We build vacuum lifters that load sheet metal onto laser cutting tables. We need a vacuum suction foot with its mounting bracket; each lifter carries many of them.

1. Quantity is 1,500 a year, in regular call-offs. This is a middle-priced product: cost counts, but not ahead of safe lifting.
2. Each foot lifts 100 kg of level sheet at -60 kPa and can hold at least twice that. Everything that carries the load takes 2,000 N downwards without lasting set.
3. A snagged sheet may push 500 N sideways at sheet level. Nothing may stay bent, and the foot may not shift on its arm.
4. Sheets are smooth and often oily, from 1 mm thick and 280 mm wide. They must not be left dished.
5. Sheets sag. Each foot must seal on a slope of 1 degree and take up 25 mm of height difference, pushing up on its arm with no more than 150 N.
6. Our arms are level 1 3/4 inch (44.45 mm) square steel tubes to ASTM A513, with one free end. They may not be drilled. The foot must be set anywhere along the arm and locked by hand, without tools.
7. The arm's centre may stand at most 175 mm above the sheet with the foot hanging free. Nothing may rise more than 80 mm above that centre at any time. In normal lifting the arm can take 50 N m of twist from each foot.
8. Vacuum arrives by 6 mm plastic tube. There is no other supply.
9. Sheets turn the feet as they swing. No joint that carries load may undo itself.
10. A worn seal must be changed with ordinary hand tools while the bracket stays on the arm.
11. Mass is at most 2.5 kg.
12. Use is indoors, at 5 to 40 °C, among oil and metal dust.

# The design

## What the foot has to carry

A 100 kg share weighs 981 N, so the seal must hold 1,962 N. At -60 kPa that takes 1,962 / 0.06 = 32,700 mm², a circle of 204 mm. A 280 mm strip sets the upper limit. I choose a 250 mm lip round a 218 mm cavity roof. The roof's circle alone gives 37,300 mm² × 0.06 = 2,240 N, 2.3 times the load.

The other cases are 2,000 N straight down, 500 N sideways at the lip, and a sloping sheet that meets one edge of the lip first and pushes up 125 mm off the axis.

## Where the foot hangs, and what gives

| Choice | Alternative | Why it loses |
|---|---|---|
| Guide beside the arm | Guide under the arm | Even with 25 mm of stroke and a 38 mm guide, the foot is about 158 mm tall. Add 25 mm for the rising rod and 22 mm of arm: 205 mm, against 175 |
| Sprung rod, shallow lip | Deep bellows cup | The rubber folds would have to carry the 500 N side load as well as the stroke |
| Lip takes the slope | Ball joint | 1 degree is 4.4 mm across the lip, which gives 7 mm before the ribs land |
| Closed tube round the arm | Split, bolted saddle | More pieces, and the arm has a free end anyway |
| Rubber bonded to its disc | Rubber held by a screwed ring | A ring adds screws and another leak path |

Hanging beside the arm has a price: the load acts up to 37 mm from the arm's centre. That twists the arm by 981 N × 0.037 m = 36 N m.

## Holding thin sheet flat

Over an open 218 mm cavity, a 1 mm sheet would see 0.75 × 0.06 × 109² / 1² = 535 MPa by the small-deflection formula. That overstates it, but dishing is a real risk. Five ring ribs and a centre button therefore support the sheet. The widest gap between these supports, from button to first ring, is 23 mm; treated as a clamped strip, the sheet sees 0.06 × 23² / 2 = 16 MPa there. Twelve radial channels, 5 mm wide, lead air across the rings to the port.

## A rod that slides without jamming

The rod is 15.8 mm in a 16 mm bore. Off-centre push jams a guide when friction exceeds its length over twice the lever. The 60 mm sleeve bears over 59 mm, so the limit is 59 / (2 × 125) = 0.24. Greased steel, at about 0.15, slides.

Sideways load bends the rod most at the sleeve's lower end, 123 mm above the lip: 500 × 123 / 387 mm³ = 159 MPa. Drawn C45 yields at about 410 MPa.

The rod's hexagon head rests on the sleeve and carries the load. Head and rod are one piece, so a turning foot can't unscrew them. At 2,000 N the head bears on about 86 mm², at 23 MPa.

The spring has 1.6 mm wire, 21 mm outside diameter and eleven active coils, for 0.83 N/mm. Fitted at 57 mm from 70 mm free, it starts at 11 N. After 25 mm it pushes 32 N. It closes after 35 mm, at 40 N and 480 MPa. A spring of 3 N/mm would push 93 N after 25 mm, and guide friction would make that about 275 N on a sloping sheet, against the 150 N allowed.

## Keeping bending off the thread

The plain shank enters the hub's neck by 10 mm and seats on a 90 degree cone. Only then does it become M14 x 1.5, with 17 mm engaged in the hub and a thin lock nut jammed beneath. The relief behind the thread is 11.7 mm across. The jammed nut pulls it with about 25 / (0.2 × 0.014) = 8,900 N; with the proof load that makes 10,900 / 107.5 = 101 MPa. Even if it also took all the bending from 500 N sideways, 500 × 56 / 157 = 178 MPa, it would stay under 410 MPa. Threadlocker secures rod and nut.

The hub has a shallow spigot in the disc and four M6 screws from below. Each screw passes through the vacuum's wall, so it has a bonded seal under its head. The heads end 2 mm above the ribs' feet, clear of the sheet.

## Gripping an arm that can't be drilled

Two-inch square tube with a 2.5 mm wall leaves a 45.8 mm opening: 1.35 mm of play on the arm, 1.1 mm across the weld seam. Two star knobs with M6 studs press the arm from below against the tube's plain top wall. At 3 N m each presses with 3 / (0.2 × 0.006) = 2,500 N. Together they hold 1,500 N along the arm at a friction of 0.15, and 1,000 N at 0.1, on an oily arm. A single knob at the side of a 46 mm tube would hold only 500 N there. It would also let the foot tilt through its play, up to 1.7 degrees, and lean by about 0.7 degrees on the raised seam.

The knobs stand 60 mm apart in a 90 mm tube. A 500 N push along the arm tips the clamp with 500 × 0.156 = 78 N m, which moves 78 / 0.06 = 1,300 N from one end of the top wall to the other. Each end is pressed with 2,500 N, so neither lifts. The push also swings the clamp sideways with 500 × 0.037 = 18.5 N m, or 308 N at each knob. On an oily arm the two ends grip with 370 N and 630 N, which leaves √(370² - 308²) + √(630² - 308²) = 750 N along the arm.

A push across the arm can add to the load's twist: 78 + 36 = 114 N m. The top wall answers with 5,000 + 981 N, 19 mm from the arm's centre and close to its edge at 22 mm. The arm's rounded corner takes up some or all of those 3 mm, so the clamp may rock.

In the bare wall a knob would have only 2.5 turns of thread, and 3 N m would bring the wall near first yield. A 6 mm strap welded beneath gives 8.5 turns. The wall between the strap's edge and the tube's side then sees 1,250 × 6.65 / 47 = 177 MPa, half of what S355 bears. The small 26 mm knobs discourage overtightening.

## Making 1,500 a year

This volume pays for a rubber mould but not for dies for the metal, so the metal comes from standard bar, tube, plate and wire.

| Piece | Material | Process and what it asks |
|---|---|---|
| Clamp | S355 | Sawn tube; tapped after welding |
| Strap | S355 | Sawn from 35 x 6 mm flat bar; tapped together with the clamp |
| Sleeve | S235 | Turned; reamed after welding, which distorts the bore |
| Rod | C45 | Turned from 3/4 inch hexagon bar, whose flats make the head |
| Spring | Spring steel | Coiled, ends closed |
| Hub | 6061-T6 | Turned, then drilled and tapped |
| Disc | 6061-T6 | Round blank from plate, turned, drilled |
| Pad | Nitrile | Moulded onto the primed disc; the skin is open round each hole so that the mould shuts on metal |
| Knob, fitting, screws, seals, nut, dowel | Various | Bought |

The steel pieces made here are zinc plated. Nitrile suits the oil.

## The air line

A push-in fitting with an R 1/8 thread stands on the disc, 58 mm from the axis and clear of the hub. The 6 mm tube needs a loop for the 35 mm stroke, and it limits how far the foot can turn. Pulled off, it drops the sheet, so a stop between hub and bracket must end the turn first, at an angle and for a torque still to be worked out. There are no cables.

## Building it and changing a seal

1. Mould the pad onto the disc. Weld strap and sleeve to clamp, then tap, ream and plate them.
2. Stand the rod on its head, grease it, and lower bracket and spring over it.
3. Press the dowel into the hub. Screw the hub onto the rod at 20 N m, held by a bar in its side hole, and jam the nut at 25 N m.
4. Add the disc with its pad, the seals and the four screws, with threadlocker at 6 N m.
5. Turn the foot over and fit the air fitting and the two knobs.

For a new seal, pull off the tube, undo the four screws from below with a 5 mm key, and move the fitting to the new disc with fresh sealant. The screws go back with fresh threadlocker, at the same torque.

## Check against the brief

1. **Volume and cost:** processes suit 1,500 a year; not costed.
2. **Holding force:** met by calculation, 2,240 N. **2,000 N without set:** rod and head are lightly stressed; the disc sees about 6 × 2,000 × 83 / (90 × 9²) = 137 MPa through its screw holes, against some 240 MPa; clamp, weld and rubber bond to be tested.
3. **500 N sideways:** the rod is sound at 159 MPa; the clamp's walls and weld are to be worked out for 114 N m, then tested. **No shift on the arm:** met by calculation along the arm, with 750 N of oily grip against 500 N, but only if each knob gets its 3 N m. Across it, this isn't shown: the top wall bears 19 mm out, so the buyer must give the arm's corner radius. If the flat ends sooner, the clamp needs a side screw too. **Staying on the arm:** missed. The arm's free end needs a stop, fitted without drilling, so that no foot can slide off; its shape and grip are to be worked out.
4. **Sheet:** width met, as the pressed lip spreads to about 260 mm at most. Flatness to be tested on 1 mm sheet.
5. **Slope:** met by calculation, as the lip allows 1.6 degrees against 1 degree and the arm bears on the plain top wall. The soft spring presses the lip down less than a stiff one, so sealing needs a test. **Height:** met, 35 mm of travel. **Push:** met on a level sheet, 32 N at 25 mm. On a slope it is met by calculation: while only one edge of the lip touches, it must also lift the moving foot's 16 N, and guide friction of 0.15 raises the push on the arm to (32 + 16) / (1 - 0.15 / 0.24) - 16 = 112 N. It climbs steeply with friction, to about 150 N at 0.17, so it needs a test too.
6. **Arm:** fit met; it slides on from the free end and needs no drilling. **Locking by hand:** to be tested, since 3 N m on a 26 mm knob takes about 115 N on each side of the grip. If hands can't reach that, the knobs must be larger.
7. **Room:** met, 156 mm from arm centre to sheet, and about 70 mm above the centre at full stroke. **Twist:** met, 36 N m.
8. **Supply:** met.
9. **Loosening:** one-piece head, lock nut and threadlocker guard the foot against it; to be tested. Nothing locks the two knobs yet, so they need a device that does. **Turning:** missed, as nothing yet keeps a turning foot from pulling off its air tube.
10. **Seal change:** met.
11. **Mass:** met, about 2.3 kg.
12. **Surroundings:** to be tested; zinc and nitrile suit them, but the guide has no wiper, and dust could raise its friction past 0.17. A wiper, or an interval for cleaning and grease, has to be worked out.

Weak spots I accept:

- The foot must be slid by its tube; pushed by the pad, it cocks on a dry arm once friction passes 90 / (2 × 144) = 0.31.
- A worn pad takes its disc with it, which makes the spare dearer.

Next steps:

1. Work out and add both stops and the knobs' lock, which the model below doesn't have yet. This holds up release, since a sheet could fall.
2. Try the spring on a 1 degree slope, and the grip on an oily arm. This holds up release too.

design.py (build123d, millimetres) builds the pieces and their assembly, and ends with product, the parts list, where each made piece names the folder of its shop programs.

FILE: design.py
"""Spring-mounted vacuum pad for a sheet lifter: clamp, sprung rod, hub and bonded rubber pad."""
from math import cos, radians, sin, tan

from build123d import *


# Pad; heights are from the lip's edge
LIP_D, LIP_EDGE, LIP_LAND = 250, 1.2, 1.5
SHOULDER_D, SHOULDER_Z, SHOULDER_R = 224, 22, 0.8
FLARE_D, FLARE_Z, FLARE_R = 225, 13.5, 4
SKIN, CAVITY_D, CAVITY_R = 3, 218, 3  # rubber under the disc
RIB_Z, RIB_W, RIB_DRAFT = 7, 4, 0.5  # the lip gives this far before the ribs land
RIB_FIRST, RIB_PITCH, RIBS, BUTTON_D = 33, 17, 5, 16  # rings that keep thin sheet flat
CHANNELS, CHANNEL_W = 12, 5  # air ways across the rings
SCREW_WELL_D, PORT_WELL_D = 15, 12.5  # openings in the skin, wide enough for the mould to shut on the disc round each hole

# Disc
DISC_D, STEP_D, STEP_H = 196, 166, 3
DISC_T = 11
RIM_D, RIM_T = 210, 5  # rim buried in the rubber
PORT_R, PORT_ANGLE = 58, -64
PORT_D, PORT_PITCH, PORT_TAP = 9.728, 0.907, 8.5  # Rp 1/8 to ISO 7-1
SPIGOT_D, SPIGOT_PLAY, SPIGOT_H, RECESS_H = 35, 0.1, 1.8, 2  # centres the hub
BOLT_CIRCLE, BOLTS, BOLT_START = 44, 4, 45
BOLT_D, BOLT_L, BOLT_CLEAR, BOLT_TAP, BOLT_THREAD, BOLT_DRILLED = 6, 20, 6.6, 5, 13, 16  # M6
BOLT_HEAD_D, BOLT_KEY, BOLT_KEY_DEPTH = 10, 5, 3.3  # ISO 4762
SPOT_D, SPOT_H = 12, 2  # sealing faces for the bonded seals
SEAL_D, SEAL_BORE, SEAL_T, SEAL_WEB = 11, 6.7, 1, 0.3
DOWEL_D, DOWEL_L, DOWEL_OUT, DOWEL_ANGLE = 4, 10, 4, 90  # clocks the hub
DOWEL_DRILL, DOWEL_GRIP, DOWEL_HOLE_D, DOWEL_HOLE_H = 3.8, 0.02, 4.4, 4.5  # it is pressed into the hub and loose in the disc

# Hub
HUB_D, HUB_H, HUB_EDGE = 58, 24, 1.5
NECK_D, NECK_H, NECK_EDGE, NECK_ROOT = 25, 17, 1, 0.8
SIDE_D, SIDE_Z = 8, 12.5  # takes the bar that holds the hub while rod and lock nut are tightened
SIDE_DEPTH = 11
PILOT_D, PILOT_H = 15.875, 10  # 5/8 inch bore round the rod's plain shank, which keeps bending off its thread
POCKET_D, POCKET_H = 31, 8  # room for the lock nut and its socket

# Rod, spring and guide
GUIDE_D = 16
ROD_PLAY, WORKING_STROKE = 0.2, 30
HEAD_AF, HEAD_H = 19.05, 7  # 3/4 inch hexagon bar, for a 19 mm spanner
HEAD_ROOT = 0.4
END_D, END_PITCH, END_TAP, END_OUT, CENTRE_D = 14, 1.5, 12.5, 2, 4  # M14 x 1.5, right through hub and lock nut
RELIEF_D, RELIEF_L, RELIEF_R, RELIEF_RAMP = 11.7, 5.2, 0.8, 30  # rounded relief after DIN 76, under a 90 degree cone that seats in the hub
NUT_AF, NUT_H = 21, 7  # ISO 4035
SPRING_D, SPRING_WIRE, SPRING_COILS, SPRING_L = 21, 1.6, 11, 57
SPRING_FREE = 70  # 0.83 N/mm: 11 N as fitted, 40 N and 480 MPa when closed, which the wire bears without a set
SLEEVE_D, SLEEVE_L = 22.225, 60  # 7/8 inch bar

# Clamp and knobs
CLAMP_W, CLAMP_L, CLAMP_WALL, CLAMP_R, CLAMP_DROP = 50.8, 90, 2.5, 4, 2
STRAP_W, STRAP_T = 35, 6  # flat bar under the clamp: it stiffens the wall and gives the knobs more thread
KNOB_PITCH = 60  # far enough apart that a push along the arm can't tip the clamp
ARM_W = 44.45  # the lifter's arm: 1 3/4 inch square tube to ASTM A513, which telescopes in the 2 inch size
SEAM_W, SEAM_H, SEAM_Z = 1, 0.25, 2
STUD_D, STUD_PITCH, STUD_L = 6, 1, 16  # M6, tapped through strap and wall
STUD_IN = 10  # length moulded into the knob
KNOB_D, KNOB_T, KNOB_DOME, LOBES, FLUTE_R, FLUTE_AT = 26, 8.5, 2, 5, 9, 19
LOBE_R, BOSS_D, BOSS_L, BOSS_R = 0.8, 14, 8, 3

# Push-in fitting PC6-01, for 6 mm tube; its R 1/8 taper thread to ISO 7-1 is drawn parallel
FITTING_AF, FITTING_HEX, FITTING_D, FITTING_H, FITTING_LIFT, FITTING_EDGE = 12, 7, 11.5, 9, 1.5, 0.9
FITTING_THREAD, FITTING_BORE, COLLAR_STEM, COLLAR_IN, BARB_D, BARB_H = 7, 5, 8, 4, 9, 1
TUBE_D, COLLAR_D, COLLAR_T, COLLAR_GAP = 6, 12.5, 2.4, 2

BREAK, FINE_BREAK = 0.5, 0.3  # edge breaks and lead-ins
CROWN = 0.2  # a hexagon's round top lies this far inside its flats

PAD_TURN, ROD_TURN, KNOB_TURN, FITTING_TURN = -8, -38, 35, 15

# Worked out
DISC_TOP = SHOULDER_Z + STEP_H
DISC_Z = DISC_TOP - DISC_T
ROOF_Z = DISC_Z - SKIN
NECK_TOP = HUB_H + NECK_H
SEAT_H = NECK_TOP - PILOT_H
DOWEL_REAMED = DOWEL_L - DOWEL_OUT
NUT_Z = DISC_TOP + POCKET_H - NUT_H
SPRING_Z = DISC_TOP + NECK_TOP
SLEEVE_Z = SPRING_Z + SPRING_L
HEAD_Z = SLEEVE_Z + SLEEVE_L
STROKE = SPRING_L - (SPRING_COILS + 3) * SPRING_WIRE  # it ends when the coils close
ROD_D = GUIDE_D - ROD_PLAY
ROD_L = HEAD_Z - NUT_Z + END_OUT
SHANK_L = SLEEVE_L + SPRING_L + PILOT_H + (PILOT_D - ROD_D) / 2
RELIEF_TOP = SHANK_L + (ROD_D - RELIEF_D) / 2
RELIEF_END = SHANK_L + (ROD_D - END_D) / 2 + RELIEF_L
RAMP_L = (END_D - RELIEF_D) / 2 / tan(radians(RELIEF_RAMP))
OPENING = CLAMP_W - 2 * CLAMP_WALL
ARM_PLAY = OPENING - ARM_W
STUD_OUT = STUD_L - CLAMP_WALL - STRAP_T  # backed off, the tip is flush with the wall and the arm slides through
CLAMP_X = -(SLEEVE_D + CLAMP_W) / 2
CLAMP_Z = HEAD_Z - CLAMP_DROP - CLAMP_W / 2
KNOB_Y = (-KNOB_PITCH / 2, KNOB_PITCH / 2)
KNOB_Z = CLAMP_Z - CLAMP_W / 2 - STRAP_T - STUD_OUT


def polar(r, angle):
    return r * cos(radians(angle)), r * sin(radians(angle))


PORT_XY = polar(PORT_R, PORT_ANGLE)
DOWEL_XY = polar(BOLT_CIRCLE / 2, DOWEL_ANGLE)
BOLT_XY = [polar(BOLT_CIRCLE / 2, BOLT_START + 360 / BOLTS * k) for k in range(BOLTS)]
UP = (Align.CENTER, Align.CENTER, Align.MIN)
DOWN = (Align.CENTER, Align.CENTER, Align.MAX)


def corners(sketch, *points):
    """The sketch's vertices at these points."""
    return [sketch.vertices().sort_by_distance((*p, 0))[0] for p in points]


def rims(part, z, d):
    """The part's circular edges of diameter d at height z."""
    return [e for e in part.edges().filter_by(GeomType.CIRCLE) if abs(e.radius - d / 2) < 1e-4 and abs(e.arc_center.Z - z) < 1e-4]


def drilled(d, depth):
    """A blind hole from z = 0 down, with the point of a 140 degree drill."""
    with BuildPart(mode=Mode.PRIVATE) as hole:
        with BuildSketch(Plane.XZ):
            Polygon((0, 0), (0, -depth - d / 2 * tan(radians(20))), (d / 2, -depth), (d / 2, 0), align=None)
        revolve(axis=Axis.Z)
    return hole.part


def chamfered_hexagon(af, height, both=False):
    """A hexagon on z = 0 with its corners turned off at 30 degrees."""
    drop = af / 2 * tan(radians(30))
    with BuildPart(mode=Mode.PRIVATE) as nut:
        with BuildSketch():
            RegularPolygon(af / 2, 6, major_radius=False)
        extrude(amount=height)
        with BuildSketch(Plane.XZ):
            Polygon((af / 2 - CROWN, height), (af - CROWN, height - drop), (af, height), align=None)
            if both:
                Polygon((af / 2 - CROWN, 0), (af, 0), (af - CROWN, drop), align=None)
        revolve(axis=Axis.Z, mode=Mode.SUBTRACT)
    return nut.part


def pad_outline():
    """Half section of the rubber with the disc's room left full."""
    lip, shoulder = LIP_D / 2, SHOULDER_D / 2
    with BuildSketch(mode=Mode.PRIVATE) as outline:
        Polygon((0, ROOF_Z), (CAVITY_D / 2, ROOF_Z), (lip - LIP_LAND, 0), (lip, 0), (lip, LIP_EDGE),
                (FLARE_D / 2, FLARE_Z), (shoulder, SHOULDER_Z), (0, SHOULDER_Z), align=None)
        fillet(corners(outline, (shoulder, SHOULDER_Z)), SHOULDER_R)
        fillet(corners(outline, (FLARE_D / 2, FLARE_Z)), FLARE_R)
        fillet(corners(outline, (CAVITY_D / 2, ROOF_Z)), CAVITY_R)
    return outline.sketch


def make_pad():
    """Nitrile pad, vulcanised round the disc's rim and across its underside."""
    with BuildPart() as pad:
        with BuildSketch(Plane.XZ):  # support ribs
            with Locations(*[(RIB_FIRST + RIB_PITCH * k, RIB_Z) for k in range(RIBS)]):
                Polygon((-RIB_W / 2, 0), (RIB_W / 2, 0), (RIB_W / 2 + RIB_DRAFT, ROOF_Z - RIB_Z), (-RIB_W / 2 - RIB_DRAFT, ROOF_Z - RIB_Z), align=None)
        revolve(axis=Axis.Z)
        with PolarLocations(RIB_FIRST / 2, CHANNELS):
            Box(LIP_D / 2, CHANNEL_W, 2 * ROOF_Z, align=(Align.MIN, Align.CENTER, Align.MIN), mode=Mode.SUBTRACT)
        with Locations((0, 0, RIB_Z)):
            Cone(BUTTON_D / 2, BUTTON_D / 2 + RIB_DRAFT, ROOF_Z - RIB_Z, align=UP)
        with BuildSketch(Plane.XZ):
            add(pad_outline())
            with Locations((0, DISC_Z)):
                Rectangle(DISC_D / 2, DISC_T, align=Align.MIN, mode=Mode.SUBTRACT)
                Rectangle(RIM_D / 2, RIM_T, align=Align.MIN, mode=Mode.SUBTRACT)
        revolve(axis=Axis.Z)
        with BuildSketch():
            with Locations(*BOLT_XY):
                Circle(SCREW_WELL_D / 2)
            with Locations(PORT_XY):
                Circle(PORT_WELL_D / 2)
        extrude(amount=DISC_Z, mode=Mode.SUBTRACT)
    return pad.part


def make_disc():
    """Stepped backing disc; origin on its underside."""
    with BuildPart() as disc:
        Cylinder(RIM_D / 2, RIM_T, align=UP)
        Cylinder(DISC_D / 2, DISC_T - STEP_H, align=UP)
        Cylinder(STEP_D / 2, DISC_T, align=UP)
        with Locations((0, 0, DISC_T)):
            Cylinder(SPIGOT_D / 2, RECESS_H, align=DOWN, mode=Mode.SUBTRACT)
        chamfer(rims(disc, DISC_T, STEP_D) + rims(disc, DISC_T, SPIGOT_D), BREAK)
        with Locations((*PORT_XY, DISC_T)):
            CounterSinkHole(PORT_D / 2, PORT_D / 2 + FINE_BREAK, counter_sink_angle=90)
        with Locations(Plane.XY.reverse()):
            with PolarLocations(BOLT_CIRCLE / 2, BOLTS, BOLT_START):
                CounterBoreHole(BOLT_CLEAR / 2, SPOT_D / 2, SPOT_H)
        with Locations((*DOWEL_XY, DISC_T)):
            CounterSinkHole(DOWEL_HOLE_D / 2, DOWEL_HOLE_D / 2 + FINE_BREAK, DOWEL_HOLE_H, counter_sink_angle=90)
            add(drilled(DOWEL_HOLE_D, DOWEL_HOLE_H), mode=Mode.SUBTRACT)
    return disc.part


def make_hub():
    """Hub and neck, turned as one; origin on the face that bears on the disc."""
    hub_r, neck, spigot, pocket, pilot, thread = HUB_D / 2, NECK_D / 2, (SPIGOT_D - SPIGOT_PLAY) / 2, POCKET_D / 2, PILOT_D / 2, END_D / 2
    with BuildPart() as hub:
        with BuildSketch(Plane.XZ) as section:
            Polygon((spigot, -SPIGOT_H), (spigot, 0), (hub_r, 0), (hub_r, HUB_H), (neck, HUB_H), (neck, NECK_TOP), (pilot, NECK_TOP),
                    (pilot, SEAT_H), (thread, SEAT_H - pilot + thread), (thread, POCKET_H), (pocket, POCKET_H), (pocket, -SPIGOT_H), align=None)
            fillet(corners(section, (hub_r, HUB_H)), HUB_EDGE)
            fillet(corners(section, (neck, HUB_H)), NECK_ROOT)
            fillet(corners(section, (neck, NECK_TOP)), NECK_EDGE)
            chamfer(corners(section, (hub_r, 0), (spigot, -SPIGOT_H), (pocket, -SPIGOT_H)), BREAK)
            chamfer(corners(section, (pilot, NECK_TOP)), FINE_BREAK)
        revolve(axis=Axis.Z)
        with Locations(Plane.XY.reverse()):
            with PolarLocations(BOLT_CIRCLE / 2, BOLTS, BOLT_START):
                CounterSinkHole(BOLT_D / 2, BOLT_D / 2 + FINE_BREAK, BOLT_THREAD, counter_sink_angle=60)
                add(drilled(BOLT_TAP, BOLT_DRILLED), mode=Mode.SUBTRACT)
        with Locations(Pos(*DOWEL_XY) * Rot(180, 0, 0)):
            CounterSinkHole((DOWEL_D - DOWEL_GRIP) / 2, DOWEL_D / 2 + FINE_BREAK, DOWEL_REAMED, counter_sink_angle=60)
            add(drilled(DOWEL_DRILL, DOWEL_REAMED + 1), mode=Mode.SUBTRACT)
        with Locations(Pos(0, -hub_r, SIDE_Z) * Rot(90, 0, 0)):
            CounterSinkHole(SIDE_D / 2, SIDE_D / 2 + BREAK, SIDE_DEPTH, counter_sink_angle=90)
            add(drilled(SIDE_D, SIDE_DEPTH), mode=Mode.SUBTRACT)
    return hub.part


def make_rod():
    """Guide rod, in one piece with the hexagon that hangs the load on the sleeve; origin under that head."""
    shank, relief, end = ROD_D / 2, RELIEF_D / 2, END_D / 2
    with BuildPart() as rod:
        with BuildSketch(Plane.XZ) as section:
            Polygon((0, 0), (0, -ROD_L), (end, -ROD_L), (end, -RELIEF_END), (relief, RAMP_L - RELIEF_END), (relief, -RELIEF_TOP), (shank, -SHANK_L), (shank, 0), align=None)
            chamfer(corners(section, (end, -ROD_L)), 0.75 * END_PITCH)
            fillet(corners(section, (relief, RAMP_L - RELIEF_END), (relief, -RELIEF_TOP)), RELIEF_R)
        revolve(axis=Axis.Z)
        add(chamfered_hexagon(HEAD_AF, HEAD_H))
        fillet(rims(rod, 0, ROD_D), HEAD_ROOT)
        with Locations((0, 0, -ROD_L)):  # centre hole
            Cone(CENTRE_D / 2, 0, CENTRE_D / 2 / tan(radians(30)), align=UP, mode=Mode.SUBTRACT)
    return rod.part


def make_lock_nut():
    # ISO 4035 thin nut, jammed against the roof of the hub's pocket
    with BuildPart() as nut:
        add(chamfered_hexagon(NUT_AF, NUT_H, both=True))
        Hole(END_D / 2)
    return nut.part


def make_spring():
    """The room that the coils take as fitted."""
    with BuildPart() as spring:
        Cylinder(SPRING_D / 2, SPRING_L, align=UP)
        Hole(SPRING_D / 2 - SPRING_WIRE)
    return spring.part


def make_sleeve():
    """Guide sleeve; its bore is reamed after welding."""
    with BuildPart() as sleeve:
        Cylinder(SLEEVE_D / 2, SLEEVE_L, align=UP)
        Hole(GUIDE_D / 2)
        chamfer(sleeve.edges().filter_by(GeomType.CIRCLE), BREAK)
    return sleeve.part


def make_clamp():
    """Square tube that slips over the lifter's arm; origin at its middle."""
    with BuildPart() as clamp:
        with BuildSketch(Plane.XZ):
            RectangleRounded(CLAMP_W, CLAMP_W, CLAMP_R)
            RectangleRounded(OPENING, OPENING, CLAMP_R - CLAMP_WALL, mode=Mode.SUBTRACT)
        extrude(amount=CLAMP_L / 2, both=True)
        chamfer(clamp.faces().filter_by(Axis.Y).edges(), FINE_BREAK)
        with Locations((OPENING / 2, 0, SEAM_Z)):
            Box(2 * SEAM_H, CLAMP_L - 2 * FINE_BREAK, SEAM_W)
        with Locations(*[(0, y, 0) for y in KNOB_Y]):
            Cylinder(STUD_D / 2, CLAMP_W, align=DOWN, mode=Mode.SUBTRACT)
    return clamp.part


def make_strap():
    """Flat bar welded under the clamp and tapped with it; origin at the middle of its top."""
    with BuildPart() as strap:
        Box(STRAP_W, CLAMP_L, STRAP_T, align=DOWN)
        chamfer(strap.faces().sort_by(Axis.Z)[0].edges(), BREAK)
        with Locations(*[(0, y, 0) for y in KNOB_Y]):
            Cylinder(STUD_D / 2, STRAP_T, align=DOWN, mode=Mode.SUBTRACT)
    return strap.part


def make_knob_grip():
    """Five-lobed grip of the bought star knob; origin where the stud leaves it."""
    top = BOSS_L + KNOB_T
    with BuildPart() as grip:
        with BuildSketch(Plane.XY.offset(BOSS_L)) as star:
            Circle(KNOB_D / 2)
            with PolarLocations(FLUTE_AT, LOBES):
                Circle(FLUTE_R, mode=Mode.SUBTRACT)
            fillet(star.vertices(), LOBE_R)
        extrude(amount=KNOB_T + KNOB_DOME)
        with BuildSketch(Plane.XZ):
            with BuildLine():
                TangentArc((0, top + KNOB_DOME), (KNOB_D / 2 + BREAK, top - BREAK), tangent=(1, 0))
                Polyline((KNOB_D / 2 + BREAK, top - BREAK), (KNOB_D / 2 + BREAK, 0), (0, 0), (0, top + KNOB_DOME))
            make_face()
        revolve(axis=Axis.Z, mode=Mode.INTERSECT)
        Cylinder(BOSS_D / 2, BOSS_L, align=UP)
        fillet(rims(grip, 0, BOSS_D), BOSS_R)
        Cylinder(STUD_D / 2, STUD_IN, align=UP, mode=Mode.SUBTRACT)
    return grip.part


def make_knob_stud():
    with BuildPart() as stud:
        with Locations((0, 0, STUD_IN)):
            Cylinder(STUD_D / 2, STUD_IN + STUD_L, align=DOWN)
        chamfer(rims(stud, -STUD_L, STUD_D), BREAK)
    return stud.part


def make_fitting_body():
    """Brass body of the bought push-in fitting; origin under its hexagon."""
    with BuildPart() as body:
        add(chamfered_hexagon(FITTING_AF, FITTING_HEX, both=True))
        Cylinder(FITTING_D / 2, FITTING_H, align=UP)
        fillet(rims(body, FITTING_H, FITTING_D), FITTING_EDGE)
        Cylinder(PORT_D / 2, FITTING_THREAD, align=DOWN)
        chamfer(rims(body, -FITTING_THREAD, PORT_D), BREAK)
        Hole(FITTING_BORE / 2)
        with Locations((0, 0, FITTING_H)):
            CounterBoreHole(TUBE_D / 2, COLLAR_STEM / 2, COLLAR_IN, depth=FITTING_H + 2)
        with Locations((0, 0, FITTING_H - COLLAR_IN)):
            Cylinder(BARB_D / 2, BARB_H, align=UP, mode=Mode.SUBTRACT)
    return body.part


def make_fitting_collar():
    """The fitting's release collar; origin at the top of the brass body."""
    with BuildPart() as collar:
        with Locations((0, 0, COLLAR_GAP)):
            Cylinder(COLLAR_D / 2, COLLAR_T, align=UP)
            fillet(collar.edges().filter_by(GeomType.CIRCLE), FITTING_EDGE)
            Cylinder(COLLAR_STEM / 2, COLLAR_GAP + COLLAR_IN, align=DOWN)
        with Locations((0, 0, -COLLAR_IN)):
            Cylinder(BARB_D / 2, BARB_H, align=UP)
        Hole(TUBE_D / 2)
        chamfer(rims(collar, COLLAR_GAP + COLLAR_T, TUBE_D), BREAK)
    return collar.part


def make_hub_screw():
    # ISO 4762 M6
    with BuildPart() as screw:
        Cylinder(BOLT_HEAD_D / 2, BOLT_D, align=UP)
        Cylinder(BOLT_D / 2, BOLT_L, align=DOWN)
        chamfer(rims(screw, BOLT_D, BOLT_HEAD_D) + rims(screw, -BOLT_L, BOLT_D), BREAK)
        with BuildSketch(Plane.XY.offset(BOLT_D)):
            RegularPolygon(BOLT_KEY / 2, 6, major_radius=False)
        extrude(amount=-BOLT_KEY_DEPTH, mode=Mode.SUBTRACT)
    return screw.part


def make_bonded_seal():
    # Steel ring with a nitrile bead, as clamped; a thin web keeps it on its screw
    with BuildPart() as seal:
        Cylinder(SEAL_D / 2, SEAL_T, align=UP)
        Hole(SEAL_BORE / 2)
        with Locations((0, 0, SEAL_T / 2)):
            Cylinder(SEAL_BORE / 2, SEAL_WEB)
        Hole(BOLT_D / 2)
    return seal.part


def make_dowel():
    # ISO 2338 m6
    with BuildPart() as dowel:
        Cylinder(DOWEL_D / 2, DOWEL_L, align=UP)
        chamfer(dowel.edges().filter_by(GeomType.CIRCLE), FINE_BREAK)
    return dowel.part


if __name__ == "__main__":
    on_pad = Rot(0, 0, PAD_TURN)
    in_port = on_pad * Pos(*PORT_XY, DISC_TOP + FITTING_LIFT) * Rot(0, 0, FITTING_TURN)
    on_knobs = [Pos(CLAMP_X, y, KNOB_Z) * Rot(180, 0, 0) * Rot(0, 0, KNOB_TURN) for y in KNOB_Y]
    under_disc = [on_pad * Pos(x, y, DISC_Z + SPOT_H - SEAL_T) for x, y in BOLT_XY]
    hub_screw, bonded_seal = make_hub_screw(), make_bonded_seal()
    knob_grip, knob_stud = make_knob_grip(), make_knob_stud()
    assembly = Compound(children=[
        Pos(CLAMP_X, 0, CLAMP_Z) * make_clamp(),  # Clamp-1
        Pos(CLAMP_X, 0, CLAMP_Z - CLAMP_W / 2) * make_strap(),  # Strap-1
        Pos(0, 0, SLEEVE_Z) * make_sleeve(),  # Sleeve-1
        *[place * knob_grip for place in on_knobs],  # Knob grip
        *[place * knob_stud for place in on_knobs],  # Knob stud
        Pos(0, 0, HEAD_Z) * Rot(0, 0, ROD_TURN) * make_rod(),  # Rod-1
        Pos(0, 0, SPRING_Z) * make_spring(),  # Spring-1
        on_pad * Pos(0, 0, DISC_TOP) * make_hub(),  # Hub-1
        Pos(0, 0, NUT_Z) * make_lock_nut(),  # Lock nut-1
        on_pad * Pos(*DOWEL_XY, DISC_TOP - DOWEL_OUT) * make_dowel(),  # Dowel-1
        on_pad * Pos(0, 0, DISC_Z) * make_disc(),  # Disc-1
        on_pad * make_pad(),  # Pad-1
        *[place * bonded_seal for place in under_disc],  # Bonded seal
        *[place * Rot(180, 0, 0) * hub_screw for place in under_disc],  # Hub screw
        in_port * make_fitting_body(),  # Fitting body-1
        in_port * Pos(0, 0, FITTING_H) * make_fitting_collar(),  # Fitting collar-1
    ])

    seals = [f"Bonded seal-{k + 1}" for k in range(BOLTS)]
    screws = [f"Hub screw-{k + 1}" for k in range(BOLTS)]
    port = polar(PORT_R, PORT_ANGLE + PAD_TURN)
    knob = f"star knob M{STUD_D} x {STUD_L}, {KNOB_D} mm, five lobes"
    fitting = "straight push-in fitting PC6-01, R1/8 for 6 mm tube, thread sealant applied"
    knob_in, knob_out = 360 * STUD_OUT / STUD_PITCH, -360 * (STUD_L - STUD_OUT + 1) / STUD_PITCH
    product = {
        "name": "Spring-mounted vacuum pad, 250 mm, with square-tube clamp",
        "yearly": 1500,
        "pieces": {
            "Clamp": {"folder": "clamp", "material": "structural steel S355", "finish": "zinc steel"},
            "Strap": {"folder": "strap", "material": "structural steel S355", "finish": "zinc steel"},
            "Sleeve": {"folder": "sleeve", "material": "mild steel S235", "finish": "zinc steel"},
            "Rod": {"folder": "rod", "material": "steel C45", "finish": "zinc steel",
                    "threads": [{"male": True, "d": END_D, "pitch": END_PITCH, "from": [0, 0, -RELIEF_END], "to": [0, 0, -ROD_L]}]},
            "Spring": {"folder": "spring", "material": "spring steel", "finish": "zinc steel"},
            "Hub": {"folder": "hub", "material": "aluminium 6061-T6", "finish": "aluminium",
                    "threads": [{"male": False, "d": END_D, "pitch": END_PITCH, "from": [0, 0, SEAT_H - (PILOT_D - END_D) / 2], "to": [0, 0, POCKET_H]}]},
            "Disc": {"folder": "disc", "material": "aluminium 6061-T6", "finish": "aluminium"},
            "Pad": {"folder": "pad", "material": "rubber NBR", "finish": "black rubber"},
            "Knob grip": {"bought": knob, "material": "bakelite", "finish": "black plastic", "grams": 8},
            "Knob stud": {"bought": knob, "material": "steel", "finish": "zinc steel", "grams": 6,
                          "threads": [{"male": True, "d": STUD_D, "pitch": STUD_PITCH, "from": [0, 0, 0], "to": [0, 0, -STUD_L]}]},
            "Fitting body": {"bought": fitting, "material": "brass", "finish": "brass", "grams": 8,
                             "threads": [{"male": True, "d": PORT_D, "pitch": PORT_PITCH, "from": [0, 0, 0], "to": [0, 0, -FITTING_THREAD]}]},
            "Fitting collar": {"bought": fitting, "material": "acetal (POM)", "finish": "#2f55d4 plastic", "grams": 0.5},
            "Hub screw": {"bought": f"ISO4762 M{BOLT_D}x{BOLT_L}"},
            "Bonded seal": {"bought": "bonded seal M6, self-centring, steel and NBR, 6.7 x 11 x 1", "material": "steel", "finish": "zinc steel", "grams": 0.5},
            "Lock nut": {"bought": f"ISO4035 M{END_D}x{END_PITCH}"},
            "Dowel": {"bought": f"ISO2338 {DOWEL_D}x{DOWEL_L}"},
        },
        "bodies": {
            "bracket": ["Clamp-1", "Strap-1", "Sleeve-1"],
            "knob1": ["Knob grip-1", "Knob stud-1"],
            "knob2": ["Knob grip-2", "Knob stud-2"],
            "foot": ["Rod-1", "Hub-1", "Lock nut-1", "Dowel-1", "Disc-1", "Pad-1", "Fitting body-1", "Fitting collar-1", *seals, *screws],
        },
        "joins": [
            ["Sleeve-1", "Clamp-1", "weld"],  # MAG, across the top and down both flares; the beads aren't drawn
            ["Strap-1", "Clamp-1", "weld"],  # MAG, along both long edges
            ["Pad-1", "Disc-1", "overmould"],  # vulcanised onto the blasted and primed disc
            ["Rod-1", "Hub-1", "glue"],  # threadlocker
            ["Dowel-1", "Hub-1", "press"],
        ],
        "joints": [
            *[{"name": f"knob{k + 1}", "type": "screw", "on": "bracket", "moves": f"knob{k + 1}", "at": [CLAMP_X, y, KNOB_Z], "axis": [0, 0, 1], "pitch": STUD_PITCH, "range": [knob_out, knob_in], "comes_out": True}
              for k, y in enumerate(KNOB_Y)],
            {"name": "rod", "type": "turn-slide", "on": "bracket", "moves": "foot", "at": [0, 0, SLEEVE_Z + SLEEVE_L / 2], "axis": [0, 0, 1], "range": [0, STROKE]},
        ],
        "stops": [
            {"joint": "rod.slide", "at": 0, "between": ["Rod-1", "Sleeve-1"]},
            {"joint": "knob1", "at": knob_in, "between": ["Knob grip-1", "Strap-1"]},
            {"joint": "knob2", "at": knob_in, "between": ["Knob grip-2", "Strap-1"]},
        ],
        "springs": [{"copy": "Spring-1", "from": ["foot", [0, 0, SPRING_Z]], "to": ["bracket", [0, 0, SLEEVE_Z]]}],
        "order": [
            {"put": ["Rod-1"]},  # it stands on its head in a hexagon nest until the hub screws are in
            {"group": "welded bracket", "steps": [
                {"put": ["Clamp-1"]},
                {"put": ["Strap-1"], "from": [0, 0, -1], "travel": 30},
                {"put": ["Sleeve-1"], "from": [1, 0, 0], "travel": 30}]},
            {"put": ["@welded bracket"], "from": [0, 0, -1], "travel": 165},  # bore and head greased
            {"put": ["Spring-1"], "from": [0, 0, -1], "travel": 105},
            {"group": "dowelled hub", "steps": [
                {"put": ["Hub-1"]},
                {"put": ["Dowel-1"], "from": [0, 0, -1], "travel": 15}]},
            {"put": ["@dowelled hub"], "from": [0, 0, -1], "travel": 45},  # onto the rod's cone at 20 N m, by a bar in the side hole
            {"put": ["Lock nut-1"], "from": [0, 0, -1], "travel": 15},  # with threadlocker, at 25 N m
            {"group": "bonded pad", "steps": [
                {"put": ["Disc-1"]},
                {"put": ["Pad-1"], "from": [0, 0, -1], "travel": 30}]},  # it is formed round the disc in the mould
            {"put": ["@bonded pad"], "from": [0, 0, -1], "travel": 20},
            {"put": seals, "from": [0, 0, -1], "travel": 20},
            {"put": screws, "from": [0, 0, -1], "travel": 40},  # with threadlocker, at 6 N m
            {"put": ["Fitting body-1", "Fitting collar-1"], "from": [0, 0, 1], "travel": 15},
            {"put": ["Knob grip-1", "Knob stud-1"], "from": [0, 0, -1], "travel": 15},
            {"put": ["Knob grip-2", "Knob stud-2"], "from": [0, 0, -1], "travel": 15},
        ],
        "show": [
            {"move": {"knob1": round(360 * ARM_PLAY / STUD_PITCH)}, "seconds": 0.8},
            {"move": {"knob2": round(360 * ARM_PLAY / STUD_PITCH)}, "seconds": 0.8},  # locked on the arm
            {"move": {"rod.slide": WORKING_STROKE}, "seconds": 1.4},  # set down on the sheet
            {"move": {"rod.slide": 0}, "seconds": 1.2},  # lifted
            {"move": {"rod.turn": 60}, "seconds": 0.8},
            {"move": {"rod.turn": 0}, "seconds": 0.8},
            {"move": {"knob1": 0}, "seconds": 0.8},
            {"move": {"knob2": 0}, "seconds": 0.8},
        ],
        "stands": False,
        "mounted": ["Clamp-1"],  # with the knobs loose it slides along y on the lifter's arm, which isn't drawn
        "part_of": "vacuum sheet lifter",
        # No electrics. The one supply is the lifter's vacuum, -60 kPa, by a 6 mm tube in the push-in fitting.
        "drives": [],  # a passive foot: the lifter's hoist moves it
        "tools": [{"on": "Pad-1", "at": [0, 0, RIB_Z], "payload_kg": 100}],
        "carries": [{"on": ["Disc-1"], "newtons": 1000}],
        "spec": {
            "grams": 2300,
            "size": [LIP_D, LIP_D, HEAD_Z + HEAD_H],
            "loads": [{"on": "Disc-1", "newtons": 2000, "way": [0, 0, -1]}, {"joint": "knob1", "newton_metres": 3}, {"joint": "knob2", "newton_metres": 3}],  # proof load, and the hand on each knob
            "flows": [{"of": "air", "bar": -0.6, "in": [*port, ROOF_Z + 1], "out": [*port, DISC_TOP + FITTING_H], "bore": 4}],
        },
    }
